We build compact dishwashers, chillers and humidifiers, and we need a small magnetic drive centrifugal pump to circulate their liquid. It will sit below the liquid level, always flooded, and the host machine switches it on and off.

1. **Duty.** Continuous running, with at least 20 L/min through open hoses and at least 1.4 m of head at shut-off.
2. **Liquid.** Water, water-glycol and dilute cleaning chemicals at 0 to 75 °C. The circuit can reach 1.4 bar.
3. **Hoses.** Both are 22 mm bore and clamped. The suction hose arrives horizontally, the delivery hose leaves straight up. Fitters push them on with up to 100 N.
4. **Supply.** 230 V, 50 Hz, single phase, drawing no more than 65 W. Our fitters connect a three-core cord, 5 to 6 mm outside, without soldering.
5. **Safety.** IP22 in a room of up to 35 °C. Plastics that enclose or carry live parts must be rated V-0. If the impeller jams, the pump must protect itself and recover once it has cooled.
6. **Room.** No more than 220 mm long, 130 mm wide and 115 mm high.
7. **Mass.** No more than 2.4 kg, because it hangs on a thin sheet floor during transport.
8. **Mounting.** Flat floor, 3.5 mm screws driven from above. The hole pattern is yours to choose.
9. **Service.** A technician must be able to open and clean the liquid side with one screwdriver, leaving the mains side closed.
10. **Volume and cost.** 20,000 a year, at a factory cost of no more than 20 euros each.

---

**What 1.4 m and 20 L/min ask for**

A two-pole induction motor on 50 Hz turns at about 2,670 rpm under load. I estimate shut-off head as u²/2g. For 1.4 m the tip speed must be 5.24 m/s, which needs a 37.5 mm impeller. I take 40 mm: 5.6 m/s and 1.6 m.

The bore matters as much. At 20 L/min a 10 mm bore would run at 4.2 m/s and spend 0.9 m on velocity head alone. The inlet narrows to 14.4 mm, less the tips of three thin webs, where the speed is about 2.1 m/s and the velocity head 0.23 m.

I allow 0.04 N·m at the impeller. At 280 rad/s that is 11 W at the shaft.

**Turning the impeller through a wall**

Two magnet discs face to face would be simple, but their pull would press the impeller hard against its rear thrust face. Two concentric rings pull mainly sideways, and evenly all round, so I use those. The driven ring is 27 mm outside and the drive ring 36.5 mm inside, with a plastic cup between them.

The magnetic gap is 18.25 − 13.5 = 4.75 mm. It holds 1.4 mm of impeller skin, the 1.3 mm cup wall and running clearance. The skin clears the cup by about 0.9 mm, and so does the drive ring.

Neodymium would make smaller rings, but the cost limit points to ferrite and there is room for it. Each ring has six poles. I estimate slip at 0.18 N·m cold and 0.14 hot, above the 0.1 N·m I allow for starting.

**A motor without electronics**

A brushless motor would draw less, but needs a mains driver board. A capacitor motor needs a second winding and a capacitor. At 20 euros, and with 65 W allowed for 11 W of work, a shaded-pole motor is enough: one coil, two copper rings and a cast cage.

The stack is 40 mm long. The coil has 1,080 turns on a core of 15.5 × 40 mm, so the peak flux density there is about 230 / (4.44 × 50 × 1,080 × 620 mm²) = 1.55 T, and 1.60 T in the stator's 15 mm legs. The winding's own voltage drop lowers that. I estimate 60 N·mm at 2,500 rpm, half as much again as the load.

The carrier for the drive magnet sits directly on the motor shaft. A separate shaft would need two more 6 mm bearings and a coupling gripping 10 mm of each shaft. Those 32 mm would take a 195.5 mm pump past the 220 mm limit.

**One frame for wet end, motor and feet**

A single bracket in PA6-GF30 V0 carries everything. A barrel in front holds the wet end, posts behind hold the motor, and gusseted legs run to two feet. An aluminium frame of the same shape would weigh about twice as much, and separate housings would add joints between two magnets that must stay concentric.

Four guides on the plate centre the motor by its front bearing boss. Four M4 screws then pull it onto brass inserts in the posts.

The outer foot holes are 4 mm, on a pattern of 108 × 41.5 mm, and a driver reaches them from above. They straddle the plate, so the feet oppose the tipping moment of a hose push: 100 N × 40 mm = 4 N·m at the inlet. A push on the outlet puts 100 N × 48.5 mm = 4.9 N·m on the plate.

**Keeping 1.4 bar in**

The only seal is a 49 × 2.5 mm EPDM O-ring. Its groove is 1.85 mm deep, so the ring is squeezed 26% once the flanges meet, however hard the screws are driven.

Pressure acts out to the 54 mm groove wall: 2,290 mm² × 0.14 MPa = 320 N, or 80 N for each of four casing screws. The force of the squeezed ring comes on top and must be worked out before release. Ribs in the barrel back the cup's flange between the screws.

The cup's floor is 1.5 mm thick and 15.8 mm in radius. Taken as a plate clamped at its edge, it sees 0.75 × 0.14 × (15.8/1.5)² = 12 MPa. Casing and cup are PP-GF30, which suits the hot water and cleaners; its creep strength at 75 °C has yet to be set against that stress.

**A spindle held at both ends**

The impeller turns on a fixed 5.9 mm alumina spindle. Held only in the thin cup it would be a cantilever more than 40 mm long, so a three-legged spider in the inlet catches its nose. The socket's lead-in accepts the nose from 1.4 mm off centre, which allows blind assembly.

The bush has a 6 mm bore. The parts list carries it as PPS-GF40, but it must be the bearing grade of PPS, with carbon fibre and PTFE. Two grooves along it, and slots across its ends, let the pumped liquid wash the bearing faces. An alumina washer at each end takes the thrust, with 1 mm of total end float.

**Air through, drips out**

An axial fan on the rear of the shaft draws air through slots under the barrel and cover, and blows it out of 20 slots in the back. The cover's top is closed. A tongue on the plate leads seepage down the sides, and a shield parts the wiring from the winding.

A self-resetting cut-out on the coil opens at 130 °C, below the 145 °C at which the PC V0 cover softens.

**Processes at 20,000 a year**

- **Plastic parts** are injection moulded. That asks for draft, even walls and cored bosses; slides form the outlet bore and the slots underneath.
- **Magnets, spindle and washers** are pressed, fired and ground, so their shapes stay plain.
- **Laminations** are stamped. The rotor blank is 30.6 mm and the stator bore 30.7 mm, so one comes out of the other.
- **Carrier and bearing brackets** are die cast in A380 and machined at seats and bores; the carrier's hub is also turned and tapped.
- **The cage** is cast through the rotor. The parts list carries it as A380, but the melt must be Al 99.7, because the motor figures depend on its conductivity.
- **The shaft** is turned and ground C45.

Bearings, screws, inserts, O-ring, gland, cut-out and push-in terminal block are bought.

**Order of assembly**

1. Build the motor as a unit between its two bearing brackets, held by two tie screws, and test it.
2. Fit inserts, gland, terminal block and shield to the bracket. Screw on and wire the motor, then fit the fan and its clip.
3. Push the carrier, with its magnet, against the front bearing and lock the set screw.
4. Close the cover.
5. Fit the cup, impeller, front washer, O-ring and casing. Tighten the screws crosswise.

**Check against the brief**

| Need | Verdict |
|---|---|
| 20 L/min; 1.4 m | To be tested; 1.6 m estimated |
| Continuous duty, 35 °C room | To be tested |
| Liquids, 0 to 75 °C | To be tested, with bush wear |
| 1.4 bar | To be tested |
| 22 mm hoses | Met; plain inlet, 22.5 mm band on the outlet |
| 100 N push | To be tested |
| 230 V, 65 W | To be tested; 55 W estimated |
| Cord without soldering | Met for the push-in terminals; the M12 gland, drawn with a 6 mm bore, must be ordered to clamp 5 to 6 mm |
| IP22 | Air openings, at most 4.5 mm wide, are too narrow for a 12 mm finger; drip test to be done |
| V-0 | Met for bracket, shield, cover, bobbin and terminal block; certificates needed for gland and cut-out |
| Jam protection | To be tested |
| 220 × 130 × 115 mm | Met; 195.5 × 115 × 100.5 mm |
| 2.4 kg | Met; 2.1 kg |
| 3.5 mm screws from above | Met |
| Service | Met; four casing screws free the whole liquid side, and the mains cover has three of its own |
| 20 euros | Not costed; ferrite, the shaded-pole motor and the single frame serve it |

I accept some weak spots. The pump cannot prime itself, and running dry would ruin the bush. With no valve, liquid runs back when it stops. The centre of mass lies about 33 mm behind the plate and the feet end at 36 mm, so it barely stands until screwed down. One stays open: the outer foot holes leave little more than 1 mm of sole beside them. The feet must be widened there, and the 130 mm limit leaves 7.5 mm a side.

design.py (build123d, millimetres) builds the pieces and their assembly, and ends with product, the parts list, where each made piece names the folder of its shop programs. Its other words: bodies: what moves as one, the first standing still; joins: how the copies of a body hold; joints: a tree, each at 0 in the pose drawn; after: joints that move first; couples: gears, screws, belts and cables; springs: their two ends; order: each copy with the way it comes from, and how far; show: about six seconds of the product at work; stands: false if it is held, hung or bolted down; mounted: what a wall, door or bench holds; along: threaded on before the wire is fixed; in_place: wound, tied or threaded where it sits; yearly: how many are made in a year; spec: the ratings, loads, sizes and flows of such a product; harnesses: wires and cables with their ends, holds and runs, cut to length. Part 1 of 2:

FILE: design.py
"""Magnetic drive centrifugal pump with a 230 V shaded-pole motor and 22 mm hose spigots."""
from math import cos, radians, sin, tan

from build123d import *


# In a piece, z runs along the pump's axis toward the inlet and y is up.
# A size that ends in _AT is measured that way from the back of the bracket's plate.
AXIS_HEIGHT, HALF_WIDTH, TOP, CORNER_R = 40, 38, 60.5, 11
DRAFT, LONG_DRAFT = 1, 0.6
SCREW_D, SCREW_HOLE, PILOT, SPOT_D, SPOT_DEPTH, PILOT_DEPTH = 3.5, 3.9, 2.8, 7.2, 0.5, 14  # thread-forming pan screws

# Casing; both spigots take 22 mm bore hose
CASING_AT, FLANGE_R, FLANGE_T, RIM_R, RIM_H, SCREW_CIRCLE_R = 33, 37.2, 3.5, 35.75, 7, 32
CHAMBER_R, CHAMBER_H, CHAMBER_DRAFT, CASING_WALL, DISC_R, DISC_H = 25, 32, 3, 3, 18, 0.5
HOSE_D, BAND_D, INLET_BORE, INLET_END, INLET_ROOT_R = 22, 22.5, 15, 63.5, 13
OUTLET_X, OUTLET_Z, OUTLET_TOP, OUTLET_D, OUTLET_BORE = 15, 15.5, 60.5, 21.5, 16.5
SLEEVE_L, BAND_FROM, BAND_TO = 19, 6.5, 12
THROAT_R, THROAT_Z, EYE_R, HUB_R, HUB_Z, SOCKET_DEPTH, SOCKET_LEAD, WEB_T = 7.2, 38, 11.5, 4.8, 17.5, 6, 0.6, 2  # inlet spider
O_RING_BORE, O_RING_CORD, GROOVE_R, GROOVE_DEPTH = 49, 2.5, 27, 1.85  # 26% squeeze; the ring lies against the outer wall

# Rear cup, spindle and impeller
CUP_AT, CUP_FLANGE_T, CUP_R, CUP_WALL, CUP_DEPTH, CUP_SPIGOT_R, CUP_SPIGOT_H = 30, 3, 16.1, 1.3, 21.5, 23.3, 9
SPINDLE_D, SPINDLE_L, SPINDLE_LEAD, FLAT, SPINDLE_FLAT_L, SOCKET_PLAY = 5.9, 47, 0.8, 0.5, 7, 0.1
WASHER_D, WASHER_T, END_FLOAT = 10, 1.5, 1
IMPELLER_AT, IMPELLER_D, SHROUD_Z, SHROUD_T, VANES, VANE_H, VANE_T, IMPELLER_HUB_H = 9.5, 40, 33.5, 2, 6, 15.5, 2, 2
CAN_R, CAP_T, NECK_R, RECESS_R, KEY_W, KEY_H = 14.9, 1.5, 7.2, 6, 3, 1.5
BUSH_BORE, BUSH_R, BUSH_PROUD, RINSE_W, RINSE_DEPTH, FINS, FIN_T, FIN_L, FIN_PLAY, FIN_STEP = 6, 5.1, 1.5, 1.6, 0.7, 4, 1.5, 13, 0.02, 1.5
DRIVEN_D, DRIVEN_BORE, DRIVEN_L, DRIVE_D, DRIVE_BORE, MAGNET_L, POLES = 27, 16, 22, 49, 36.5, 18, 6  # oriented ferrite, 0.38 T; they slip at 0.18 N m cold, 0.14 hot
CARRIER_WALL, CARRIER_DISH, CARRIER_HUB_R, CARRIER_GRIP, STOP_D, STOP_L, SET_SCREW_Z, SET_SCREW_L, GLUE_GAP = 2.5, 5, 7.5, 11.5, 9, 3, -15, 5, 0.05

# Bracket
PLATE_T, BARREL_L, BARREL_ROOT_R, BARREL_BORE_R, BOSS_R = 2.5, 27, 37.8, 34.3, 3.4
WINDOW_W, WINDOW_H, WINDOW_R = 9.5, 4.5, 28
SLOTS, SLOT_W, SLOT_FROM = [(19.5, 32), (13.5, 22), (7.5, 22)], 2.5, 5  # under the barrel: z, outer end
FOOT_X, FOOT_INNER_X, FOOT_FRONT, FOOT_BACK, FOOT_T = 57.5, 24.5, 20, 36, 2.6
FOOT_HOLES = [(54, 14, 4), (54, -27.5, 4), (40, -15, 4.5), (40, -30.5, 4.5)]  # x, z, diameter
LEG_T, LEG_TOP, LEG_W, KNEE_Y, GUSSET_W, GUSSET_H, ARCH_X = 2.6, -6, 11.5, -25, 6, 11, 21
GLAND_XY, GLAND_D, GLAND_PITCH, GLAND_BOSS_H = (-20, 45), 12, 1.5, 5  # M12 x 1.5 cable gland
POST_R, INSERT_D, INSERT_L, PLATE_HOLE_D = 5, 5, 8, 23  # motor posts; an M4 heat-set insert takes a 5 hole
GUIDE_W, GUIDE_T, GUIDE_L, RIB_R, RIB_T, SHEATH_R, SHEATH_L = 7, 1.8, 14, 28.4, 2.4, 3, 20
TONGUE_T, TONGUE_L, TONGUE_FROM, TONGUE_PLAY, HOOD_W = 1.5, 4, 8, 0.25, 24

# Wiring bay
BLOCK, BLOCK_XY, POLE_PITCH, ENTRY_Z, BUTTON_Z = (16, 18, 13), (10, 46.5), 6, -10.5, -7  # the cord's cores reach the entries in one quarter turn
BAY_DEPTH, BAY_FLOOR, SHIELD_T, SHIELD_W, SHIELD_FROM, SHIELD_STUD_XY = 14.2, 36.2, 1.2, 57, 19.5, (25, 24)
STUD_D, STAKE_D, STAKE_H = 2.5, 4, 1.2

# Cover
COVER_L, BOX_L, COVER_WALL, COVER_DRAFT = 99, 85, 2, 1
TOP_SCREW_XY, LUG_XY, LUG_R, LUG_L = (31, 53), (28.5, -32), 3.5, 8  # two lugs take the lower screws
COVER_PILOT, BOSS_CORE_R, VENTS, VENT_R, VENT_L, VENT_W = 3, 2.5, 20, 23.5, 17, 3.5
INTAKES, INTAKE_PITCH, INTAKE_FROM, INTAKE_TO = 4, 6, 2, 20  # under the cover
LABEL_W, WARNING_L, RATING_L, LABEL_T, LABEL_GAP = 52, 24, 48, 0.1, 2

# Motor: 12 W at 2670 rpm on 50 Hz; its centre of mass keeps the pump's over the feet
STACK_AT, STACK_L, STATOR_W, POLE_H, STATOR_TOP, STATOR_LEG = -24.5, 40, 66, 23, 50.5, 15
CORE_Y, CORE_H, CORE_L, CORE_PRESS, CORE_PLAY = 40, 15.5, 44, 0.04, 0.02
ROTOR_D, AIR_GAP, BARS, BAR_D, BAR_CIRCLE_R, SKEW, END_RING_H, END_RING_R, ROTOR_STOCK = 30, 0.35, 15, 3.4, 12.8, 15, 5, 8.3, 0.3
CAGE_MELT = "rotor aluminium Al 99.7, 60% IACS"
SHADE_R, SHADE_ANGLE, SHADE_SPAN, SHADE_WIRE = 17.8, 54, 7, 3.2
NOTCH_W, POLE_BRIDGE, STEP_DEPTH, STEP_FROM, STEP_ARC = 8, 1.2, 1.3, 102, 28
BOLT_X, BOLT_Y, BOLT_HOLE, PEG_D, EARTH_XY = 26, 11, 4.3, 3, (28, 21)
BOBBIN_L, BOBBIN_WALL, CHEEK_T, CHEEK_PROUD, COIL_BUILD = 35.6, 1, 1.4, 1.6, 5.7
BRIDGE_L, BRIDGE_W, BRIDGE_SPAN, BRIDGE_FOOT, BRIDGE_ROOM, BRIDGE_WALL, SEAT_FLOOR, BRIDGE_H = 62, 31, 35, 3, 6.5, 2.5, 14, 16
BEARING_BORE, BEARING_D, BEARING_W, JOURNAL_D, WAVE_GAP = 6, 19, 6, 6.005, 1.6  # 626 ball bearing, shielded, on a k5 seat
SHAFT_AT, SHAFT_L, SHAFT_D, NOSE_D, FRONT_FLAT_L, REAR_FLAT_L, RELIEF_D, RELIEF_W = 5.5, 101, 9, 5.97, 5, 7.7, 5.6, 1
ROTOR_PRESS, ROTOR_GRIP, ROTOR_PLAY = 0.02, 12, 0.01  # the rotor grips over a short land, 6 kN to press; the rest only guides it
CLIP_LAND, CLIP_GROOVE_D, CLIP_GROOVE_W, CLIP_D, CLIP_T, LOCK_T, RING_T = 1.2, 4, 0.75, 9, 0.7, 0.5, 0.8  # DIN 6799 E-clip; DIN 6797 toothed washers; M4 ring terminal
FAN_D, FAN_H, FAN_T, FAN_BLADES, FAN_BLADE_ARC, FAN_DISC_R, FAN_HUB_R, FAN_HUB_H = 66, 8, 1.5, 7, 38, 12, 5, 6.5
CUT_OUT, CUT_OUT_Y = (15, 7, 3.5), 43.5
VOLTS, HERTZ, AMPS, TURNS, WIRE_D = 230, 50, 0.48, 1080, 0.355

HUB_TOP = HUB_Z + SOCKET_DEPTH + 1
SKIRT_Z = BARREL_L + 0.2 - CASING_AT
CHAMBER_ROOT_R = CHAMBER_R + (CHAMBER_H - FLANGE_T) * tan(radians(CHAMBER_DRAFT))
MAGNET_AT = IMPELLER_AT + CAP_T
MAGNET_TO = CAP_T + DRIVEN_L
REAR_WASHER_AT = CUP_AT - CUP_DEPTH + SPINDLE_FLAT_L - WASHER_T
FRONT_WASHER_AT = CASING_AT + HUB_Z - WASHER_T
BUSH_FROM = REAR_WASHER_AT + WASHER_T + END_FLOAT / 2 - IMPELLER_AT
BUSH_TO = FRONT_WASHER_AT - END_FLOAT / 2 - IMPELLER_AT
STACK_BACK_AT = STACK_AT - STACK_L
FRONT_BEARING_AT = STACK_AT + SEAT_FLOOR - BEARING_W
REAR_BEARING_AT = STACK_BACK_AT - SEAT_FLOOR + WAVE_GAP
FRONT_JOURNAL_L = SHAFT_AT - FRONT_BEARING_AT
REAR_JOURNAL_L = REAR_BEARING_AT + BEARING_W - SHAFT_AT + SHAFT_L
CARRIER_HUB_L = MAGNET_AT - FRONT_BEARING_AT - BEARING_W
NOSE_L = FRONT_JOURNAL_L - BEARING_W + 0.3
FRONT_FLAT_Z = MAGNET_AT + SET_SCREW_Z - SHAFT_AT
GRIP_END_Z = STACK_AT - ROTOR_GRIP - SHAFT_AT
BRIDGE_BOSS_R = BEARING_D / 2 + BRIDGE_WALL
POST_L = -STACK_AT - BRIDGE_FOOT
SHADE_X, SHADE_Y = SHADE_R * cos(radians(SHADE_ANGLE)), SHADE_R * sin(radians(SHADE_ANGLE))
CLIP_AT = SHAFT_AT - SHAFT_L + CLIP_LAND
EYE = (STACK_L + 0.6, CORE_H + 0.4)  # the bobbin's hole
COIL_BACK_AT = STACK_AT - STACK_L / 2 - EYE[0] / 2 - BOBBIN_WALL - COIL_BUILD
BOLTS = [(x, y) for x in (-BOLT_X, BOLT_X) for y in (-BOLT_Y, BOLT_Y)]
TIES = [(x, 0) for x in (-BOLT_X, BOLT_X)]
PEGS = [(x, BOLT_Y / 2) for x in (-BOLT_X, BOLT_X)]
LUGS = [LUG_XY, (-LUG_XY[0], LUG_XY[1])]
LUG_CORES = [(x, y + LUG_R + 1) for x, y in LUGS]
BLOCK_STUDS = [(BLOCK_XY[0], BLOCK_XY[1] + way * POLE_PITCH / 2, -BLOCK[2]) for way in (1, -1)]
SHIELD_STUDS = [(way * SHIELD_STUD_XY[0], SHIELD_STUD_XY[1], -SHIELD_T) for way in (1, -1)]
CASING_SCREWS = [(SCREW_CIRCLE_R, 0), (0, SCREW_CIRCLE_R), (-SCREW_CIRCLE_R, 0), (0, -SCREW_CIRCLE_R)]
UP = (Align.CENTER, Align.CENTER, Align.MIN)
DOWN = (Align.CENTER, Align.CENTER, Align.MAX)


def lean(depth, angle=LONG_DRAFT):
    return depth * tan(radians(angle))


def outline(*points, plane=Plane.XZ):
    """A closed figure through (u, v) or (u, v, corner radius); on XZ it is a half section to revolve."""
    with BuildSketch(plane) as figure:
        Polygon(*[p[:2] for p in points], align=None)
        for p in points:
            if len(p) == 3:
                fillet(figure.vertices().sort_by_distance((p[0], p[1], 0))[0], p[2])
    return figure.sketch


def mirrored(side):
    return side + [(-p[0], *p[1:]) for p in side[::-1]]


def d_shape(d, flat, z=0):
    """A circle with a flat underneath."""
    with BuildSketch(Plane.XY.offset(z)) as figure:
        Circle(d / 2)
        with Locations((0, flat)):
            Rectangle(d + 1, d, mode=Mode.INTERSECT)
    return figure.sketch


def make_ring(outside, bore, length, align=UP):
    with BuildPart() as ring:
        Cylinder(outside / 2, length, align=align)
        Cylinder(bore / 2, length, align=align, mode=Mode.SUBTRACT)
    return ring.part


def make_outlet_bore():
    with BuildPart() as bore:
        with Locations(Location((OUTLET_X, 0, OUTLET_Z), (-90, 0, 0))):
            Cone(OUTLET_BORE / 2 - lean(OUTLET_TOP, DRAFT), OUTLET_BORE / 2, OUTLET_TOP, align=UP)
    return bore.part


def rim_r(z):
    return FLANGE_R + lean(z - SKIRT_Z)


def make_web_pocket():
    """Cores out the web behind the outlet, outside the seal."""
    with BuildPart() as pocket:
        with BuildSketch():
            with Locations((OUTLET_X, SCREW_CIRCLE_R)):
                Rectangle(OUTLET_BORE + 1, SCREW_CIRCLE_R + 5)
        extrude(amount=OUTLET_Z, taper=DRAFT)
        revolve(outline((GROOVE_R + 1.5, 0), (RIM_R - 1, 0), (RIM_R - 1.2, OUTLET_Z), (GROOVE_R + 1.7, OUTLET_Z)), Axis.Z, mode=Mode.INTERSECT)
        with Locations(Location((OUTLET_X, 0, OUTLET_Z), (-90, 0, 0))):
            Cylinder(OUTLET_D / 2 - 0.5, OUTLET_TOP, align=UP, mode=Mode.SUBTRACT)
    return pocket.part


def make_casing():
    ceiling, face = CHAMBER_H - CASING_WALL, CHAMBER_H + DISC_H
    room = [(CHAMBER_R - CASING_WALL, ceiling, 1.5), (CHAMBER_ROOT_R - CASING_WALL, GROOVE_DEPTH)]
    with BuildPart() as spider:
        with BuildSketch(Plane.XY.offset(THROAT_Z)):
            with PolarLocations(EYE_R - 3, 3, 90):
                Rectangle(EYE_R, WEB_T)
        extrude(amount=HUB_Z - THROAT_Z, taper=LONG_DRAFT)
        revolve(outline((HUB_R - 1, HUB_Z + 1), (HUB_R + 0.5, HUB_Z + 1), (EYE_R + 1, ceiling + 1), (THROAT_R + 1, THROAT_Z), (THROAT_R - 1, THROAT_Z),
                        (HUB_R, HUB_TOP), (HUB_R - 1, HUB_TOP)), Axis.Z, mode=Mode.INTERSECT)
        revolve(outline((0, HUB_Z), (HUB_R - 0.2, HUB_Z), (HUB_R, HUB_TOP), (1.5, HUB_TOP + 2.5), (0, HUB_TOP + 2.5)), Axis.Z)
        socket_r = (SPINDLE_D + SOCKET_PLAY) / 2
        with Locations((0, 0, HUB_Z)):  # the spindle's socket, with a lead-in
            Cylinder(socket_r, SOCKET_DEPTH, align=UP, mode=Mode.SUBTRACT)
            Cone(socket_r + SOCKET_LEAD, socket_r, 1.5 * SOCKET_LEAD, align=UP, mode=Mode.SUBTRACT)
    with BuildPart() as outlet:
        # A web ties the outlet to the flange, out to the rim.
        half, spread = OUTLET_D / 2, lean(OUTLET_Z - FLANGE_T, DRAFT)
        extrude(outline((OUTLET_X - half, OUTLET_Z), (OUTLET_X - half - spread, FLANGE_T), (OUTLET_X + half + spread, FLANGE_T), (OUTLET_X + half, OUTLET_Z)),
                OUTLET_TOP, dir=(0, 1, 0))
        Cone(rim_r(0), rim_r(CHAMBER_H), CHAMBER_H, align=UP, mode=Mode.INTERSECT)
        steps = [(half, 0), (half, OUTLET_TOP - SLEEVE_L), (HOSE_D / 2, OUTLET_TOP - SLEEVE_L), (HOSE_D / 2, OUTLET_TOP - BAND_TO), (BAND_D / 2, OUTLET_TOP - BAND_TO),
                 (BAND_D / 2, OUTLET_TOP - BAND_FROM), (HOSE_D / 2, OUTLET_TOP - BAND_FROM), (HOSE_D / 2, OUTLET_TOP, 0.5)]
        revolve(outline((0, 0), *steps, (0, OUTLET_TOP), plane=Plane((OUTLET_X, 0, OUTLET_Z), (0, 0, 1), (-1, 0, 0))), Axis((OUTLET_X, 0, OUTLET_Z), (0, 1, 0)))
    with BuildPart() as casing:
        revolve(outline((0, 0), (RIM_R, 0), (RIM_R + 0.1, SKIRT_Z), (rim_r(SKIRT_Z), SKIRT_Z), (rim_r(RIM_H), RIM_H), (RIM_R + 0.2, RIM_H), (RIM_R, FLANGE_T),
                        (CHAMBER_ROOT_R, FLANGE_T, 1.5), (CHAMBER_R, CHAMBER_H, 0.8), (DISC_R, CHAMBER_H), (DISC_R, face), (INLET_ROOT_R, face),
                        (HOSE_D / 2 + lean(INLET_END - face - 5), face + 4, 12), (HOSE_D / 2, INLET_END - 1), (HOSE_D / 2 - 1, INLET_END), (0, INLET_END)), Axis.Z)
        add(outlet)
        revolve(outline((0, 0), (0, INLET_END), (INLET_BORE / 2, INLET_END), (THROAT_R, THROAT_Z), (EYE_R, ceiling), *room, (GROOVE_R, GROOVE_DEPTH), (GROOVE_R, 0)),
                Axis.Z, mode=Mode.SUBTRACT)
        add([make_outlet_bore(), make_web_pocket()], mode=Mode.SUBTRACT)
        add(spider)
        with Locations(*[(x, y, FLANGE_T) for x, y in CASING_SCREWS]):
            Cylinder(SCREW_HOLE / 2, FLANGE_T, align=DOWN, mode=Mode.SUBTRACT)
            Cylinder(SPOT_D / 2, 2 * SPOT_DEPTH, mode=Mode.SUBTRACT)
    return casing.part


def make_rear_cup():
    """Moulded round the end of the spindle; its boss traps the rear washer against the end of the flat."""
    floor_r, top, boss = CUP_R - lean(CUP_DEPTH + CUP_SPIGOT_H), CUP_SPIGOT_H, REAR_WASHER_AT - CUP_AT
    with BuildPart() as cup:
        revolve(outline((0, -CUP_DEPTH - 1.5), (floor_r + CUP_WALL, -CUP_DEPTH - 1.5, 2), (CUP_R + CUP_WALL, top - 2, 0.6), (CUP_SPIGOT_R - 2.3, top - 2, 0.6),
                        (CUP_SPIGOT_R - 2, 0), (RIM_R - 0.15, 0), (RIM_R - 0.15, CUP_FLANGE_T), (CUP_SPIGOT_R, CUP_FLANGE_T), (CUP_SPIGOT_R - 0.4, top, 1),
                        (CUP_R, top, 1), (floor_r, -CUP_DEPTH, 0.7), (WASHER_D / 2 + 0.2, -CUP_DEPTH, 0.5), (WASHER_D / 2, boss), (0, boss)), Axis.Z)
        with Locations((0, 0, -CUP_DEPTH)):
            add(make_spindle(), mode=Mode.SUBTRACT)
        with Locations(*CASING_SCREWS):
            Hole(SCREW_HOLE / 2)
    return cup.part


def make_spindle(stock=0):
    """Round where the bush runs; each end has a tapered nose, and a flat that keeps its washer from turning."""
    r, tip_r, nose = SPINDLE_D / 2 + stock, SPINDLE_D / 2 - SPINDLE_LEAD, 1.5 * (SPINDLE_LEAD + stock)
    with BuildPart() as spindle:
        revolve(outline((0, 0), (tip_r, 0), (r, nose), (r, SPINDLE_L - nose), (tip_r, SPINDLE_L), (0, SPINDLE_L)), Axis.Z)
        with Locations((0, -SPINDLE_D / 2, 0), (0, -SPINDLE_D / 2, SPINDLE_L)):
            Box(SPINDLE_D, 2 * FLAT, 2 * SPINDLE_FLAT_L, mode=Mode.SUBTRACT)
    return spindle.part


def make_thrust_washer():
    with BuildPart() as washer:
        Cylinder(WASHER_D / 2, WASHER_T, align=UP)
        extrude(d_shape(SPINDLE_D + 2 * SOCKET_PLAY, FLAT), WASHER_T, mode=Mode.SUBTRACT)
    return washer.part


def make_impeller():
    """Moulded over the bush and the magnet, which it shuts in and keys."""
    deck, hub, can = SHROUD_Z + SHROUD_T, SHROUD_Z + SHROUD_T + IMPELLER_HUB_H, MAGNET_TO + CAP_T
    with BuildPart() as vanes:
        for z, thickness in ((deck, VANE_T), (deck + VANE_H, VANE_T - 2 * lean(VANE_H, DRAFT))):
            with BuildSketch(Plane.XY.offset(z)):
                with BuildLine(mode=Mode.PRIVATE) as camber:  # swept back from the way it turns
                    RadiusArc((9, 0), Vector(IMPELLER_D / 2 - VANE_T / 2 - 0.1, 0).rotate(Axis.Z, -35), 16)
                SlotArc(camber.edge(), thickness)
        loft()
        with Locations((0, 0, deck + VANE_H)):
            Cone(EYE_R - 4, EYE_R + 2, VANE_H - 5, align=DOWN, mode=Mode.SUBTRACT)  # the eye clears the spider
    with BuildPart() as impeller:
        revolve(outline((RECESS_R + 0.2, 0), (CAN_R, 0), (CAN_R, can, 0.8), (NECK_R, can + 2, 1), (NECK_R, SHROUD_Z - 0.5, 1), (IMPELLER_D / 2, SHROUD_Z), (IMPELLER_D / 2, deck),
                        (NECK_R - 0.3, deck, 0.8), (NECK_R - 0.7, hub), (BUSH_R - 0.5, hub), (BUSH_R - 0.5, BUSH_FROM + BUSH_PROUD), (RECESS_R, BUSH_FROM + BUSH_PROUD, 0.4)), Axis.Z)
        with PolarLocations(0, VANES):
            add(vanes)
        add(make_impeller_bush(), mode=Mode.SUBTRACT)
        with Locations((0, 0, CAP_T)):
            add(make_driven_magnet(), mode=Mode.SUBTRACT)
    return impeller.part


def make_bush_sleeve():
    with BuildPart() as sleeve:
        revolve(outline((0, BUSH_FROM), (BUSH_R - lean(MAGNET_TO - BUSH_FROM), BUSH_FROM), (BUSH_R, MAGNET_TO), (BUSH_R - lean(BUSH_TO - MAGNET_TO), BUSH_TO), (0, BUSH_TO)), Axis.Z)
    return sleeve.part


def make_rinse_grooves():
    """Liquid runs from behind the can to the eye: across one thrust face, along the bore, and across the other."""
    with BuildPart() as grooves:
        for z, way in ((BUSH_FROM, 1), (BUSH_TO, -1)):
            with BuildSketch(Plane.XY.offset(z)):
                RectangleRounded(BUSH_BORE + 2 * RINSE_DEPTH, RINSE_W, 0.5)
            extrude(amount=way * (BUSH_TO - BUSH_FROM) / 2, taper=LONG_DRAFT)
            with Locations((0, 0, z)):
                Box(3 * BUSH_R, RINSE_W, 2 * RINSE_DEPTH)
    return grooves.part


def make_impeller_bush():
    seat_r, shoulder_r = DRIVEN_BORE / 2 - FIN_PLAY, DRIVEN_BORE / 2 + FIN_STEP
    with BuildPart() as bush:
        with BuildSketch(Plane.XY.offset(MAGNET_TO)) as fins:  # fins centre the magnet, and their shoulders square it
            with PolarLocations(shoulder_r / 2 + 1, FINS):
                Rectangle(shoulder_r - 2, FIN_T)
        extrude(amount=-FIN_L, taper=LONG_DRAFT)
        Cylinder(seat_r, MAGNET_TO, align=UP, mode=Mode.INTERSECT)
        extrude(fins.sketch, FIN_STEP, taper=DRAFT)
        add(make_bush_sleeve())
        Cylinder(BUSH_BORE / 2, BUSH_TO, align=UP, mode=Mode.SUBTRACT)
        add(make_rinse_grooves(), mode=Mode.SUBTRACT)
    return bush.part


def make_driven_magnet(stock=0):
    with BuildPart() as magnet:
        with BuildSketch():
            Circle(DRIVEN_D / 2 + stock)
            Circle(DRIVEN_BORE / 2 - stock, mode=Mode.SUBTRACT)
            RectangleRounded(DRIVEN_BORE + 2 * KEY_H, KEY_W, 0.5, rotation=180 / FINS, mode=Mode.SUBTRACT)  # two opposite keyways keep it in balance
        extrude(amount=DRIVEN_L + 2 * stock)
    return magnet.part


def make_drive_magnet():
    return make_ring(DRIVE_D, DRIVE_BORE, MAGNET_L)


def make_magnet_carrier():
    """Pushed home, the end of its hub stops on the front bearing's inner ring."""
    seat_r, dish_r, back = DRIVE_D / 2 + GLUE_GAP, DRIVE_BORE / 2 + 1, -CARRIER_DISH - CARRIER_WALL
    with BuildPart() as carrier:
        revolve(outline((seat_r, MAGNET_L), (seat_r + CARRIER_WALL + 0.2, MAGNET_L), (seat_r + CARRIER_WALL - 0.3, -CARRIER_WALL, 1.5), (dish_r + CARRIER_WALL, -CARRIER_WALL, 1),
                        (dish_r + CARRIER_WALL - 0.4, back, 2), (CARRIER_HUB_R + 0.8, back, 1.5), (CARRIER_HUB_R + 0.6, CARRIER_GRIP - CARRIER_HUB_L),
                        (CARRIER_HUB_R, CARRIER_GRIP - CARRIER_HUB_L), (CARRIER_HUB_R, STOP_L - CARRIER_HUB_L), (STOP_D / 2, STOP_L - CARRIER_HUB_L), (STOP_D / 2, -CARRIER_HUB_L),
                        (BEARING_BORE / 2, -CARRIER_HUB_L), (BEARING_BORE / 2, -CARRIER_DISH), (dish_r - 0.5, -CARRIER_DISH, 1), (dish_r, 0), (seat_r, 0)), Axis.Z)
        with Locations(Location((0, 0, SET_SCREW_Z), (90, 0, 0))):
            Cylinder(2, 2 * CARRIER_HUB_R, align=UP, mode=Mode.SUBTRACT)  # M4 set screw
    return carrier.part


def make_windows():
    with BuildPart() as windows:
        with BuildSketch():
            with PolarLocations((WINDOW_R + HALF_WIDTH + 0.3) / 2, 4, angular_range=240):
                Rectangle(HALF_WIDTH + 0.3 - WINDOW_R, WINDOW_W)
        extrude(amount=WINDOW_H, taper=3)
    return windows.part


def make_bottom_openings():
    """The air slots under the barrel and the holes in the feet."""
    with BuildPart() as openings:
        for z, end in SLOTS:
            with BuildSketch(Plane.XZ.offset(AXIS_HEIGHT)):
                with Locations(((SLOT_FROM + end) / 2, z)):
                    Rectangle(end - SLOT_FROM, SLOT_W)
            extrude(amount=-AXIS_HEIGHT, taper=LONG_DRAFT)
        Cone(BARREL_BORE_R - lean(CUP_AT), BARREL_BORE_R, CUP_AT, align=UP, mode=Mode.SUBTRACT)
        for x, z, d in FOOT_HOLES:
            with Locations(Location((x, -AXIS_HEIGHT, z), (-90, 0, 0))):
                Cylinder(d / 2, FOOT_T, align=UP)
        mirror(about=Plane.YZ)
    return openings.part


def make_tongue():
    """Locates the cover, leads what seeps through the seam down the sides, and runs on as a roof over the terminal block."""
    edge = COVER_WALL + TONGUE_PLAY
    with BuildPart() as tongue:
        for inset, taper, mode in ((edge, COVER_DRAFT, Mode.ADD), (edge + TONGUE_T, -COVER_DRAFT, Mode.SUBTRACT)):
            with BuildSketch():
                RectangleRounded(2 * (HALF_WIDTH - inset), 2 * (TOP - inset), CORNER_R - inset)
            extrude(amount=-TONGUE_L, taper=taper, mode=mode)
        split(bisect_by=Plane.XZ.offset(-TONGUE_FROM).rotated((DRAFT, 0, 0)), keep=Keep.BOTTOM)
        with BuildSketch():
            with Locations((BLOCK_XY[0], TOP - edge - 1.1)):
                Rectangle(HOOD_W, 2)
        extrude(amount=-BAY_DEPTH, taper=2)
    return tongue.part


def make_bracket():
    floor, inner = -AXIS_HEIGHT, HALF_WIDTH - LEG_T
    with BuildPart() as foot:
        extrude(outline((inner, 0), (inner + lean(FOOT_FRONT), FOOT_FRONT), (FOOT_X - lean(FOOT_FRONT), FOOT_FRONT, 1.5), (FOOT_X, 0), (FOOT_X - lean(FOOT_BACK), -FOOT_BACK, 1.5),
                        (FOOT_INNER_X, -FOOT_BACK, 1.5), (FOOT_INNER_X - 0.2, 12 - FOOT_BACK), (ARCH_X + 0.3, 16 - FOOT_BACK), (ARCH_X, 0), plane=Plane.XZ.offset(AXIS_HEIGHT)),
                FOOT_T, dir=(0, 1, 0))
        extrude(outline((floor, FOOT_FRONT), (floor + FOOT_T - lean(FOOT_FRONT), FOOT_FRONT), (floor + FOOT_T, 0), (floor + FOOT_T - lean(FOOT_BACK), -FOOT_BACK), (floor, -FOOT_BACK),
                        plane=Plane.YZ), FOOT_X, both=True, mode=Mode.INTERSECT)
    with BuildPart() as leg:
        extrude(outline((inner, 0), (inner + lean(FOOT_FRONT), FOOT_FRONT), (HALF_WIDTH - lean(FOOT_FRONT), FOOT_FRONT), (HALF_WIDTH, 0)), AXIS_HEIGHT, dir=(0, -1, 0))
        extrude(outline((floor, 0), (LEG_TOP, 0), (LEG_TOP - 0.2, LEG_W), (KNEE_Y, LEG_W), (floor + 2, FOOT_FRONT - 0.5), (floor, FOOT_FRONT - 0.5), plane=Plane.YZ),
                FOOT_X, both=True, mode=Mode.INTERSECT)
    with BuildPart() as bracket:
        side = [(9, floor + 2.8), (ARCH_X, floor), (HALF_WIDTH + GUSSET_W, floor), (HALF_WIDTH + GUSSET_W, floor + 2), (HALF_WIDTH, floor + GUSSET_H), (HALF_WIDTH, TOP, CORNER_R)]
        extrude(outline(*mirrored(side), plane=Plane.XY), PLATE_T, dir=(0, 0, 1))
        fillet(bracket.edges().group_by(Axis.Z)[-1].filter_by_position(Axis.Y, 0, TOP), 1)
        revolve(outline((BARREL_BORE_R - lean(CUP_AT), 0), (BARREL_ROOT_R, 0), (FLANGE_R, BARREL_L), (RIM_R - 0.1, BARREL_L), (RIM_R - 0.15, CUP_AT), (BARREL_BORE_R, CUP_AT)), Axis.Z)
        for part in (foot.part, leg.part):
            add([part, part.mirror(Plane.YZ)])
        with Locations(*CASING_SCREWS):
            Cone(BOSS_R + lean(CUP_AT), BOSS_R, CUP_AT, align=UP)
        with Locations(*BOLTS):
            Cone(POST_R, POST_R + lean(POST_L), POST_L, align=DOWN)
        with Locations(GLAND_XY):
            Cone(GLAND_D / 2 + 2.3, GLAND_D / 2 + 2.5, GLAND_BOSS_H, align=DOWN)
        with BuildSketch():  # ribs back the cup's flange between the screws, behind the seal
            with PolarLocations((RIB_R + BARREL_BORE_R + 0.8) / 2, 4, 45):
                Rectangle(BARREL_BORE_R + 0.8 - RIB_R, RIB_T)
        extrude(amount=CUP_AT, taper=LONG_DRAFT)
        with Locations(TOP_SCREW_XY):  # a sheath keeps the cover's screw from the wiring
            Cone(SHEATH_R, SHEATH_R + lean(SHEATH_L), SHEATH_L, align=DOWN)
        for x, y, z in BLOCK_STUDS + SHIELD_STUDS:  # heat-staked over the terminal block and the shield
            with Locations((x, y, z)):
                Cone(STUD_D / 2 - lean(-z), STUD_D / 2, -z, align=UP)
                Cylinder(STAKE_D / 2, STAKE_H, align=DOWN)
        with BuildSketch():  # webs between the posts
            with Locations(*TIES):
                Rectangle(2, 2 * BOLT_Y)
        extrude(amount=-POST_L / 2, taper=LONG_DRAFT)
        with BuildSketch():  # four guides centre the motor by its bearing boss
            with PolarLocations(BRIDGE_BOSS_R + GUIDE_W / 2 - 0.05, 4, 45):
                Rectangle(GUIDE_W, GUIDE_T)
        extrude(amount=-GUIDE_L, taper=LONG_DRAFT)
        add(make_tongue())
        add([make_windows(), make_bottom_openings()], mode=Mode.SUBTRACT)
        Hole(PLATE_HOLE_D / 2)
        with Locations(GLAND_XY):
            Hole(GLAND_D / 2)
        for x, y in CASING_SCREWS:  # pilot in front, cored out from behind
            with Locations((x, y, CUP_AT)):
                Cone(PILOT / 2 - lean(PILOT_DEPTH), PILOT / 2, PILOT_DEPTH, align=DOWN, mode=Mode.SUBTRACT)
            with Locations((x, y, 0)):
                Cone(2.2, 2.2 - lean(PILOT_DEPTH), PILOT_DEPTH, align=UP, mode=Mode.SUBTRACT)
        for x, y in BOLTS:
            with Locations((x, y, -POST_L)):
                Cylinder(INSERT_D / 2, INSERT_L + 1, align=UP, mode=Mode.SUBTRACT)
                Cone(INSERT_D / 2 - 0.1, INSERT_D / 2 - 0.3, INSERT_L + 2, align=UP, mode=Mode.SUBTRACT)  # room for the screw's tip
            with Locations((x, y, PLATE_T)):
                Cone(INSERT_D / 2 - lean(15), INSERT_D / 2, POST_L + PLATE_T - INSERT_L - 4, align=DOWN, mode=Mode.SUBTRACT)
        with Locations(*[(x, y, PLATE_T) for x, y in (TOP_SCREW_XY, *LUGS)]):
            Cylinder(SCREW_HOLE / 2, PLATE_T, align=DOWN, mode=Mode.SUBTRACT)
            Cylinder(SPOT_D / 2 + 0.3, 2 * SPOT_DEPTH, mode=Mode.SUBTRACT)
        with Locations((*TOP_SCREW_XY, PLATE_T)):
            Cone(SCREW_HOLE / 2, SCREW_HOLE / 2 + lean(SHEATH_L + PLATE_T), SHEATH_L + PLATE_T, align=DOWN, mode=Mode.SUBTRACT)
    return bracket.part


def make_shield():
    """Its flange shuts the two upper windows against drips; its floor and back wall keep the cord's cores off the winding."""
    left, right, top, back = -SHIELD_W / 2, BLOCK_XY[0] + BLOCK[0] / 2, BLOCK_XY[1] + BLOCK[1] / 2, -BAY_DEPTH - SHIELD_T
    floor, side = BAY_FLOOR + lean(BAY_DEPTH, 3), lean(-back, DRAFT)
    with BuildPart() as shield:
        extrude(outline((SHIELD_FROM, 0), (BAY_FLOOR, 0), (floor, -BAY_DEPTH, 0.6), (top, -BAY_DEPTH), (top, back), (floor - SHIELD_T, back, 1.8),
                        (BAY_FLOOR - SHIELD_T, -SHIELD_T, 0.6), (SHIELD_FROM, -SHIELD_T), plane=Plane.YZ), SHIELD_W, both=True)
        extrude(outline((left, 0), (-left, 0), (-left, -SHIELD_T), (right + side, -SHIELD_T), (right, back), (left + side, back)), TOP, both=True, mode=Mode.INTERSECT)
        with Locations(*SHIELD_STUDS):
            Hole(STUD_D / 2 + 0.1)
        with BuildSketch(Plane.XY.offset(back)):  # the staking tool reaches the terminal block's studs through here
            with Locations(BLOCK_XY):
                SlotCenterToCenter(POLE_PITCH, STAKE_D + 1, 90)
        extrude(amount=SHIELD_T, mode=Mode.SUBTRACT)
    return shield.part


def make_cover_form(wall):
    """The cover's outside, or the room that lies one wall inside it."""
    r, top, edge = HALF_WIDTH - wall, TOP - wall, 1.5 - wall / 3
    with BuildPart() as form:
        with BuildSketch(Plane.XY.rotated((0, 180, 0))):
            with Locations((0, top)):
                RectangleRounded(2 * r, 2 * top, CORNER_R - wall, align=(Align.CENTER, Align.MAX))
        extrude(amount=BOX_L - wall, taper=COVER_DRAFT)
        fillet(form.edges().group_by(Axis.Z)[0], edge)
        split(bisect_by=Plane.XZ, keep=Keep.BOTTOM)
        drum = outline((0, 0), (r, 0), (r - lean(COVER_L - wall, COVER_DRAFT), wall - COVER_L, edge), (0, wall - COVER_L))
        revolve(drum, Axis.Z)
    return form.part


def make_intakes():
    """Slots under the cover let air in ahead of the motor, and drips out."""
    with BuildPart() as intakes:
        with BuildSketch(Plane.XZ.offset(AXIS_HEIGHT)):
            with Locations((0, -INTAKE_PITCH * (INTAKES + 1) / 2)), GridLocations(INTAKE_FROM + INTAKE_TO, INTAKE_PITCH, 2, INTAKES):
                Rectangle(INTAKE_TO - INTAKE_FROM, VENT_W)
        extrude(amount=-AXIS_HEIGHT / 2, taper=LONG_DRAFT)
        add(make_cover_form(COVER_WALL), mode=Mode.SUBTRACT)
    return intakes.part


def make_motor_cover():
    boss_l, core_l = BOX_L - COVER_WALL / 2 - SHEATH_L, BOX_L - SHEATH_L - PILOT_DEPTH - COVER_WALL
    with BuildPart() as boss:  # fills the corner behind the bracket's sheath
        root_r = BOSS_R + lean(boss_l)
        with BuildSketch(Plane.XY.offset(-SHEATH_L - boss_l)):
            with Locations((TOP_SCREW_XY[0] - root_r, TOP_SCREW_XY[1] - root_r)):
                RectangleRounded(2 * CORNER_R, 2 * CORNER_R, root_r, align=Align.MIN)
        extrude(amount=boss_l, taper=LONG_DRAFT)
        add(make_cover_form(COVER_WALL / 4), mode=Mode.INTERSECT)
    with BuildPart() as cover:
        add(make_cover_form(0))
        with BuildSketch():
            with Locations(*[(x, y + LUG_R) for x, y in LUGS]):
                SlotCenterToCenter(2 * LUG_R, 2 * LUG_R, 90)
        extrude(amount=-LUG_L, taper=DRAFT)
        add(make_cover_form(COVER_WALL), mode=Mode.SUBTRACT)
        add(boss)
        with Locations((*TOP_SCREW_XY, -SHEATH_L)):
            Cone(COVER_PILOT / 2 - lean(PILOT_DEPTH), COVER_PILOT / 2, PILOT_DEPTH, align=DOWN, mode=Mode.SUBTRACT)
        with Locations((*TOP_SCREW_XY, -BOX_L)):  # cored out from behind
            Cone(BOSS_CORE_R, BOSS_CORE_R - lean(core_l), core_l, align=UP, mode=Mode.SUBTRACT)
        with Locations(*LUGS, *LUG_CORES):
            Cone(COVER_PILOT / 2 - lean(LUG_L), COVER_PILOT / 2, LUG_L, align=DOWN, mode=Mode.SUBTRACT)
        with BuildSketch(Plane.XY.offset(-COVER_L)):  # the drum is the fan's duct, and the air leaves straight behind the blades
            with PolarLocations(VENT_R, VENTS):
                SlotOverall(VENT_L, VENT_W)
        extrude(amount=COVER_WALL, mode=Mode.SUBTRACT)
        add(make_intakes(), mode=Mode.SUBTRACT)
    return cover.part


def make_label(length):
    with BuildPart() as label:
        with BuildSketch():
            RectangleRounded(LABEL_W, length, 1.5)
        extrude(amount=LABEL_T)
    return label.part


def make_warning_label():
    return make_label(WARNING_L)


def make_rating_label():
    return make_label(RATING_L)


def make_stator_core():
    half, window, bore_r = STATOR_W / 2, STATOR_W / 2 - STATOR_LEG, ROTOR_D / 2 + AIR_GAP
    side = [(half - 9, -POLE_H, 3), (half, 15 - POLE_H, 3), (half, STATOR_TOP, 10), (window, STATOR_TOP, 0.5), (window, POLE_H, 1)]
    with BuildPart() as stator:
        with BuildSketch():
            add(outline(*mirrored(side), plane=Plane.XY))
            Circle(bore_r, mode=Mode.SUBTRACT)
            with PolarLocations(0, 2, STEP_FROM):  # a wider gap at each leading tip lifts the dip in torque at a third of full speed
                Circle(bore_r + STEP_DEPTH, STEP_ARC, align=None, mode=Mode.SUBTRACT)
            with Locations((0, CORE_Y)):
                Rectangle(CORE_L, CORE_H, mode=Mode.SUBTRACT)
            for way in (1, -1):
                with Locations((0, way * (bore_r + POLE_BRIDGE + NOTCH_W))):  # a thin bridge parts the two poles
                    SlotOverall(2 * NOTCH_W, NOTCH_W, 90, mode=Mode.SUBTRACT)
                with Locations((way * SHADE_X, way * SHADE_Y)):
                    Circle(SHADE_WIRE / 2 + 0.05, mode=Mode.SUBTRACT)
                with Locations((way * SHADE_X, way * (SHADE_Y + SHADE_SPAN + 1))):
                    SlotCenterToCenter(2, SHADE_WIRE + 0.1, 90, mode=Mode.SUBTRACT)
            with Locations(*PEGS):
                Circle(PEG_D / 2 + 0.03, mode=Mode.SUBTRACT)
            with Locations(*BOLTS, *TIES, EARTH_XY):
                Circle(BOLT_HOLE / 2, mode=Mode.SUBTRACT)
        extrude(amount=STACK_L)
    return stator.part


def make_coil_core():
    with BuildPart() as core:
        Box(CORE_L + CORE_PRESS, CORE_H - CORE_PLAY, STACK_L, align=UP)  # tight only endwise, where the stator's legs spring
    return core.part


def make_shading_ring():
    with BuildPart() as ring:
        with BuildSketch(Plane.YZ, mode=Mode.PRIVATE) as loop:
            SlotCenterToCenter(STACK_L, SHADE_SPAN, 90)
        with BuildSketch(Plane.XY):
            with Locations((0, SHADE_SPAN / 2)):
                Circle(SHADE_WIRE / 2)
        sweep(path=loop.sketch.wire())
    return ring.part


def make_bobbin():
    x, y, end = EYE[0] / 2 + BOBBIN_WALL, EYE[1] / 2 + BOBBIN_WALL, BOBBIN_L / 2
    reach = y + COIL_BUILD + CHEEK_PROUD
    with BuildPart() as bobbin:
        with BuildSketch():
            RectangleRounded(2 * (x - y + reach), 2 * reach, 6)
        extrude(amount=end)
        extrude(outline((-reach, 0), (reach, 0), (reach, end - CHEEK_T + lean(reach)), (0, end - CHEEK_T), (-reach, end - CHEEK_T + lean(reach)), plane=Plane.YZ),
                STACK_L, both=True, mode=Mode.SUBTRACT)
        extrude(outline((x, 0), (x - lean(y), y, 1), (lean(y) - x, y, 1), (-x, 0), (lean(y) - x, -y, 1), (x - lean(y), -y, 1), plane=Plane.XY), end)
        with BuildSketch(Plane.XY.offset(end)):
            Rectangle(EYE[0] + 2 * lean(end) - 0.1, EYE[1] + 2 * lean(end) - 0.1)
        extrude(amount=-end, taper=LONG_DRAFT, mode=Mode.SUBTRACT)
        mirror(about=Plane.XY)
    return bobbin.part


def make_coil():
    x, y = EYE[0] + 2 * BOBBIN_WALL, EYE[1] + 2 * BOBBIN_WALL
    with BuildPart() as coil:
        with BuildSketch():
            RectangleRounded(x + 2 * COIL_BUILD, y + 2 * COIL_BUILD, 1 + COIL_BUILD)
            RectangleRounded(x, y, 1, mode=Mode.SUBTRACT)
        extrude(amount=BOBBIN_L / 2 - CHEEK_T, both=True)
    return coil.part


def make_bars():
    with BuildSketch() as slot:
        with Locations((BAR_CIRCLE_R, 0)):
            Circle(BAR_D / 2)
    bar = Solid.extrude_linear_with_rotation(slot.face(), (0, 0, 0), (0, 0, STACK_L), SKEW)
    return [bar.rotate(Axis.Z, 360 * k / BARS) for k in range(BARS)]


def make_rotor_core(stock=0):
    with BuildPart() as core:
        add(make_ring(ROTOR_D + 2 * stock, SHAFT_D - stock, STACK_L))
        add(make_bars(), mode=Mode.SUBTRACT)
    return core.part


def make_rotor_cage():
    outer, inner = ROTOR_D / 2 - 0.2, END_RING_R
    with BuildPart() as cage:
        add(make_bars())
        for face, end in ((0, -END_RING_H), (STACK_L, STACK_L + END_RING_H)):
            revolve(outline((inner, face), (outer, face), (outer - 0.3, end, 0.8), (inner + 0.5, end, 0.8)), Axis.Z)
    return cage.part


def make_shaft():
    nose, journal, land, body = NOSE_D / 2, JOURNAL_D / 2, (SHAFT_D + ROTOR_PRESS) / 2, (SHAFT_D - ROTOR_PLAY) / 2
    front, rear = -FRONT_JOURNAL_L, REAR_JOURNAL_L - SHAFT_L
    with BuildPart() as shaft:
        revolve(outline((0, 0), (nose - 0.3, 0), (nose, -0.3), (nose, -NOSE_L), (journal, -NOSE_L), (journal, front), (land - 0.3, front), (land, front - 0.3), (land, GRIP_END_Z),
                        (body, GRIP_END_Z), (body, rear + 0.3), (body - 0.3, rear), (journal, rear), (journal, 0.3 - SHAFT_L), (journal - 0.3, -SHAFT_L), (0, -SHAFT_L)), Axis.Z)
        with Locations((0, 0, front), (0, 0, rear - RELIEF_W)):  # grinding reliefs
            add(make_ring(SHAFT_D, RELIEF_D, RELIEF_W), mode=Mode.SUBTRACT)
        with Locations((0, 0, CLIP_AT - SHAFT_AT)):
            add(make_ring(SHAFT_D, CLIP_GROOVE_D, CLIP_GROOVE_W), mode=Mode.SUBTRACT)
        for z, length in ((FRONT_FLAT_Z, FRONT_FLAT_L), (-SHAFT_L, 2 * REAR_FLAT_L)):  # a closed flat traps the set screw's tip; an open one drives the fan
            with Locations((0, -BEARING_BORE / 2, z)):
                Box(BEARING_BORE, 2 * FLAT, length, mode=Mode.SUBTRACT)
    return shaft.part


def bridge_underside(reach):
    """All that lies under the bearing bracket."""
    side = [(BRIDGE_SPAN / 2 - 0.5, BRIDGE_ROOM, 1), (BRIDGE_SPAN / 2, 0), (reach, 0), (reach, -reach)]
    with BuildPart() as room:
        extrude(outline(*mirrored(side)), reach, both=True)
    return room.part


def make_bearing_bracket():
    leg, roof = BRIDGE_SPAN / 2 + BRIDGE_WALL, BRIDGE_ROOM + BRIDGE_WALL
    side = [(BRIDGE_L, 0), (BRIDGE_L, BRIDGE_FOOT), (leg + 0.2, BRIDGE_FOOT, 0.8), (leg - 0.2, roof, 2)]
    with BuildPart() as bridge:
        with BuildSketch():
            RectangleRounded(BRIDGE_L, BRIDGE_W, 5)
        extrude(amount=roof, taper=2)
        extrude(outline(*mirrored(side)), BRIDGE_W, both=True, mode=Mode.INTERSECT)
        add(bridge_underside(BRIDGE_L), mode=Mode.SUBTRACT)
        revolve(outline((0, BRIDGE_ROOM), (BRIDGE_BOSS_R + 0.2, BRIDGE_ROOM), (BRIDGE_BOSS_R - 0.2, BRIDGE_H, 1.5), (0, BRIDGE_H)), Axis.Z)
        fillet(bridge.edges().filter_by(GeomType.CIRCLE).filter_by_position(Axis.Z, roof - 0.1, roof + 0.1), 0.8)
        Cylinder(BEARING_D / 2, SEAT_FLOOR, align=UP, mode=Mode.SUBTRACT)  # housing seat 626
        Hole(BEARING_D / 2 - 2.5)
        with Locations(*BOLTS, *TIES):
            Hole(BOLT_HOLE / 2)
        with Locations(*PEGS):  # pegs centre it on the stack
            Cone(PEG_D / 2 - 0.1, PEG_D / 2, 2, align=DOWN)
    return bridge.part


def make_blades(section):
    """The fan's blades, lofted from hub to tip through section(half chord); their pitch is the same at every radius."""
    with BuildPart() as blade:
        loft([outline(*section(lean(r, FAN_BLADE_ARC / 2)), plane=Plane.YZ.offset(r)) for r in (FAN_DISC_R - 2, FAN_D / 2 + 1)])
    return [blade.part.rotate(Axis.Z, 360 * k / FAN_BLADES) for k in range(FAN_BLADES)]


def make_fan():
    """An axial fan: it draws the air along the motor and blows it out at the back."""
    with BuildPart() as fan:
        add(make_blades(lambda half: [(-half, 0), (half, FAN_H - FAN_T), (half, FAN_H), (-half, FAN_T)]))
        add(make_ring(FAN_D, 2 * FAN_DISC_R - FAN_T, FAN_H), mode=Mode.INTERSECT)
        revolve(outline((0, 0), (FAN_DISC_R, 0), (FAN_DISC_R, FAN_H), (FAN_DISC_R - FAN_T + 0.2, FAN_H), (FAN_DISC_R - FAN_T, FAN_T, 0.6),
                        (FAN_HUB_R + 0.2, FAN_T, 0.6), (FAN_HUB_R, FAN_HUB_H), (0, FAN_HUB_H)), Axis.Z)
        extrude(d_shape(BEARING_BORE - 0.05, FLAT), FAN_HUB_H, mode=Mode.SUBTRACT)  # the flat drives it; the flat's end and the clip hold it
        with Locations((0, 0, FAN_HUB_H)):  # lead-in
            Cone(BEARING_BORE / 2 + 0.1, BEARING_BORE / 2 + 0.4, 1, align=DOWN, mode=Mode.SUBTRACT)
    return fan.part


def make_clip():
    with BuildPart() as clip:
        add(make_ring(CLIP_D, CLIP_GROOVE_D, CLIP_T))
        with Locations((0, -CLIP_D / 2)):
            Box(CLIP_GROOVE_D - 0.7, CLIP_D, CLIP_T, align=UP, mode=Mode.SUBTRACT)
    return clip.part


def make_pan_screw(d, length, head_d, head_h):
    with BuildPart() as screw:
        revolve(outline((0, -length), (d / 2 - 0.5, -length), (d / 2, 1 - length), (d / 2, 0), (head_d / 2, 0), (head_d / 2, head_h, 0.6 * head_h), (0, head_h)), Axis.Z)
        with BuildSketch(Plane.XY.offset(head_h)):
            Rectangle(d, 0.8)
            Rectangle(0.8, d)
        extrude(amount=-head_h / 2, mode=Mode.SUBTRACT)
    return screw.part


def make_cap_screw(length):
    with BuildPart() as screw:
        revolve(outline((0, -length), (2, -length), (2, 0), (3.5, 0), (3.5, 4, 0.4), (0, 4)), Axis.Z)
        with BuildSketch(Plane.XY.offset(4)):
            RegularPolygon(1.5, 6, major_radius=False)
        extrude(amount=-2.2, mode=Mode.SUBTRACT)
    return screw.part


def make_nut():
    with BuildPart() as nut:
        with BuildSketch():
            RegularPolygon(3.5, 6, major_radius=False)
            Circle(2, mode=Mode.SUBTRACT)
        extrude(amount=3.2)
    return nut.part


def make_set_screw():
    with BuildPart() as screw:
        revolve(outline((0, 0), (2, 0), (2, 0.5 - SET_SCREW_L), (1.5, -SET_SCREW_L), (0, -SET_SCREW_L)), Axis.Z)
        with BuildSketch():
            RegularPolygon(1, 6, major_radius=False)
        extrude(amount=-2.3, mode=Mode.SUBTRACT)
    return screw.part


def make_gland():
    with BuildPart() as gland:
        revolve(outline((3, -8), (GLAND_D / 2, -8), (GLAND_D / 2, 5.5), (8.3, 5.5), (8.3, 17), (6, 22, 1), (3, 22)), Axis.Z)
        Cylinder(8.6, 3.5, align=UP)
        with BuildSketch():  # spanner flats on body and cap
            RegularPolygon(7.5, 6, major_radius=False)
            Circle(3, mode=Mode.SUBTRACT)
        extrude(amount=22, both=True, mode=Mode.INTERSECT)
    return gland.part


def make_o_ring():
    with BuildPart() as ring:
        Torus((O_RING_BORE + O_RING_CORD) / 2, O_RING_CORD / 2)
    return ring.part


def make_cut_out():
    with BuildPart() as cut_out:
        Box(*CUT_OUT, align=UP)
        fillet(cut_out.edges().filter_by(Axis.X), 1)
    return cut_out.part


def make_terminal_block():
    """Each wire entry has its release button beside it, on the same face: a driver reaches both along the plate."""
    with BuildPart() as block:
        Box(*BLOCK, align=DOWN)
        with GridLocations(0, POLE_PITCH, 1, 2):
            Hole(STUD_D / 2 + 0.1)
        with Locations((0, 0, ENTRY_Z)), GridLocations(BLOCK[0], POLE_PITCH, 2, 3):
            Cylinder(1.5, 4, rotation=(0, 90, 0), mode=Mode.SUBTRACT)
        with Locations((0, 0, BUTTON_Z)), GridLocations(BLOCK[0], POLE_PITCH, 2, 3):
            Box(1.6, 3, 2.4)
    return block.part


def point(x, y, z):
    """A place on the pump, in the product's frame."""
    return [x, -z, AXIS_HEIGHT + y]


def at(z, x=0, y=0, turn=(0, 0, 0)):
    return Location(point(x, y, z), (90, 0, 0)) * Rotation(*turn)

if __name__ == "__main__":
    BACKWARD, ACROSS, DOWNWARD = (0, 180, 0), (0, 90, 0), (90, 0, 0)
    tapping = lambda length: make_pan_screw(SCREW_D, length, 6.6, 2.9)
    on_top = lambda z: at(z, 0, TOP + lean(z, COVER_DRAFT), (-90 - COVER_DRAFT, 0, 0))
    stack_middle = STACK_AT - STACK_L / 2
    bolt_seats = [at(STACK_BACK_AT - BRIDGE_FOOT, x, y, BACKWARD) for x, y in BOLTS]
    tie_seats = [at(STACK_BACK_AT - BRIDGE_FOOT, x, y, BACKWARD) for x, y in TIES]
    earth_seats = [at(STACK_AT, *EARTH_XY), at(STACK_BACK_AT, *EARTH_XY, BACKWARD)]  # toothed washers bite through the varnish at both ends of the stack
    assembly = Compound(children=[
        at(0) * make_bracket(),  # Bracket-1
        at(CASING_AT) * make_casing(),  # Casing-1
        at(CASING_AT + GROOVE_DEPTH / 2) * make_o_ring(),  # O-ring-1
        at(CUP_AT) * make_rear_cup(),  # Rear cup-1
        at(CUP_AT - CUP_DEPTH) * make_spindle(),  # Spindle-1
        *[at(z) * make_thrust_washer() for z in (REAR_WASHER_AT, FRONT_WASHER_AT)],  # Thrust washer
        at(IMPELLER_AT) * make_impeller(),  # Impeller-1
        at(IMPELLER_AT) * make_impeller_bush(),  # Impeller bush-1
        at(MAGNET_AT) * make_driven_magnet(),  # Driven magnet-1
        *[at(CASING_AT + FLANGE_T - SPOT_DEPTH, x, y) * tapping(16) for x, y in CASING_SCREWS],  # Casing screw
        at(MAGNET_AT) * make_drive_magnet(),  # Drive magnet-1
        at(MAGNET_AT) * make_magnet_carrier(),  # Magnet carrier-1
        at(MAGNET_AT + SET_SCREW_Z, 0, FLAT - BEARING_BORE / 2 - SET_SCREW_L, DOWNWARD) * make_set_screw(),  # Set screw-1
        at(SHAFT_AT) * make_shaft(),  # Shaft-1
        at(STACK_BACK_AT) * make_rotor_core(),  # Rotor core-1
        at(STACK_BACK_AT) * make_rotor_cage(),  # Rotor cage-1
        *[at(z) * make_ring(10.2, BEARING_BORE, BEARING_W) for z in (FRONT_BEARING_AT, REAR_BEARING_AT)],  # Bearing inner ring
        *[at(z) * make_ring(BEARING_D, 10.8, BEARING_W) for z in (FRONT_BEARING_AT, REAR_BEARING_AT)],  # Bearing outer ring
        at(REAR_BEARING_AT - WAVE_GAP) * make_ring(BEARING_D - 0.4, 14, WAVE_GAP),  # Wave washer-1
        at(STACK_AT) * make_bearing_bracket(),  # Bearing bracket-1
        at(STACK_BACK_AT, turn=BACKWARD) * make_bearing_bracket(),  # Bearing bracket-2
        at(STACK_BACK_AT) * make_stator_core(),  # Stator core-1
        *[at(stack_middle, way * SHADE_X, way * (SHADE_Y + SHADE_SPAN / 2)) * make_shading_ring() for way in (1, -1)],  # Shading ring
        at(STACK_BACK_AT, 0, CORE_Y) * make_coil_core(),  # Coil core-1
        at(stack_middle, 0, CORE_Y, ACROSS) * make_bobbin(),  # Bobbin-1
        at(stack_middle, 0, CORE_Y, ACROSS) * make_coil(),  # Coil-1
        at(COIL_BACK_AT, 0, CUT_OUT_Y, BACKWARD) * make_cut_out(),  # Thermal cut-out-1
        *[at(-POST_L, x, y, BACKWARD) * make_ring(INSERT_D, 4, INSERT_L, DOWN) for x, y in BOLTS],  # Insert
        *[seat * make_ring(8, BOLT_HOLE, LOCK_T) for seat in bolt_seats + tie_seats + earth_seats],  # Lock washer
        *[seat * Pos(Z=LOCK_T) * make_cap_screw(55) for seat in bolt_seats + tie_seats],  # Motor screw
        earth_seats[0] * Pos(Z=LOCK_T + RING_T) * make_cap_screw(50),  # Earth screw-1
        *[at(-POST_L, x, y) * make_nut() for x, y in TIES],  # Tie nut
        earth_seats[1] * Pos(Z=LOCK_T) * make_nut(),  # Earth nut-1
        at(CLIP_AT + CLIP_GROOVE_W) * make_fan(),  # Fan-1
        at(CLIP_AT) * make_clip(),  # Fan clip-1
        at(PLATE_T, *GLAND_XY) * make_gland(),  # Cable gland-1
        at(0, *BLOCK_XY) * make_terminal_block(),  # Terminal block-1
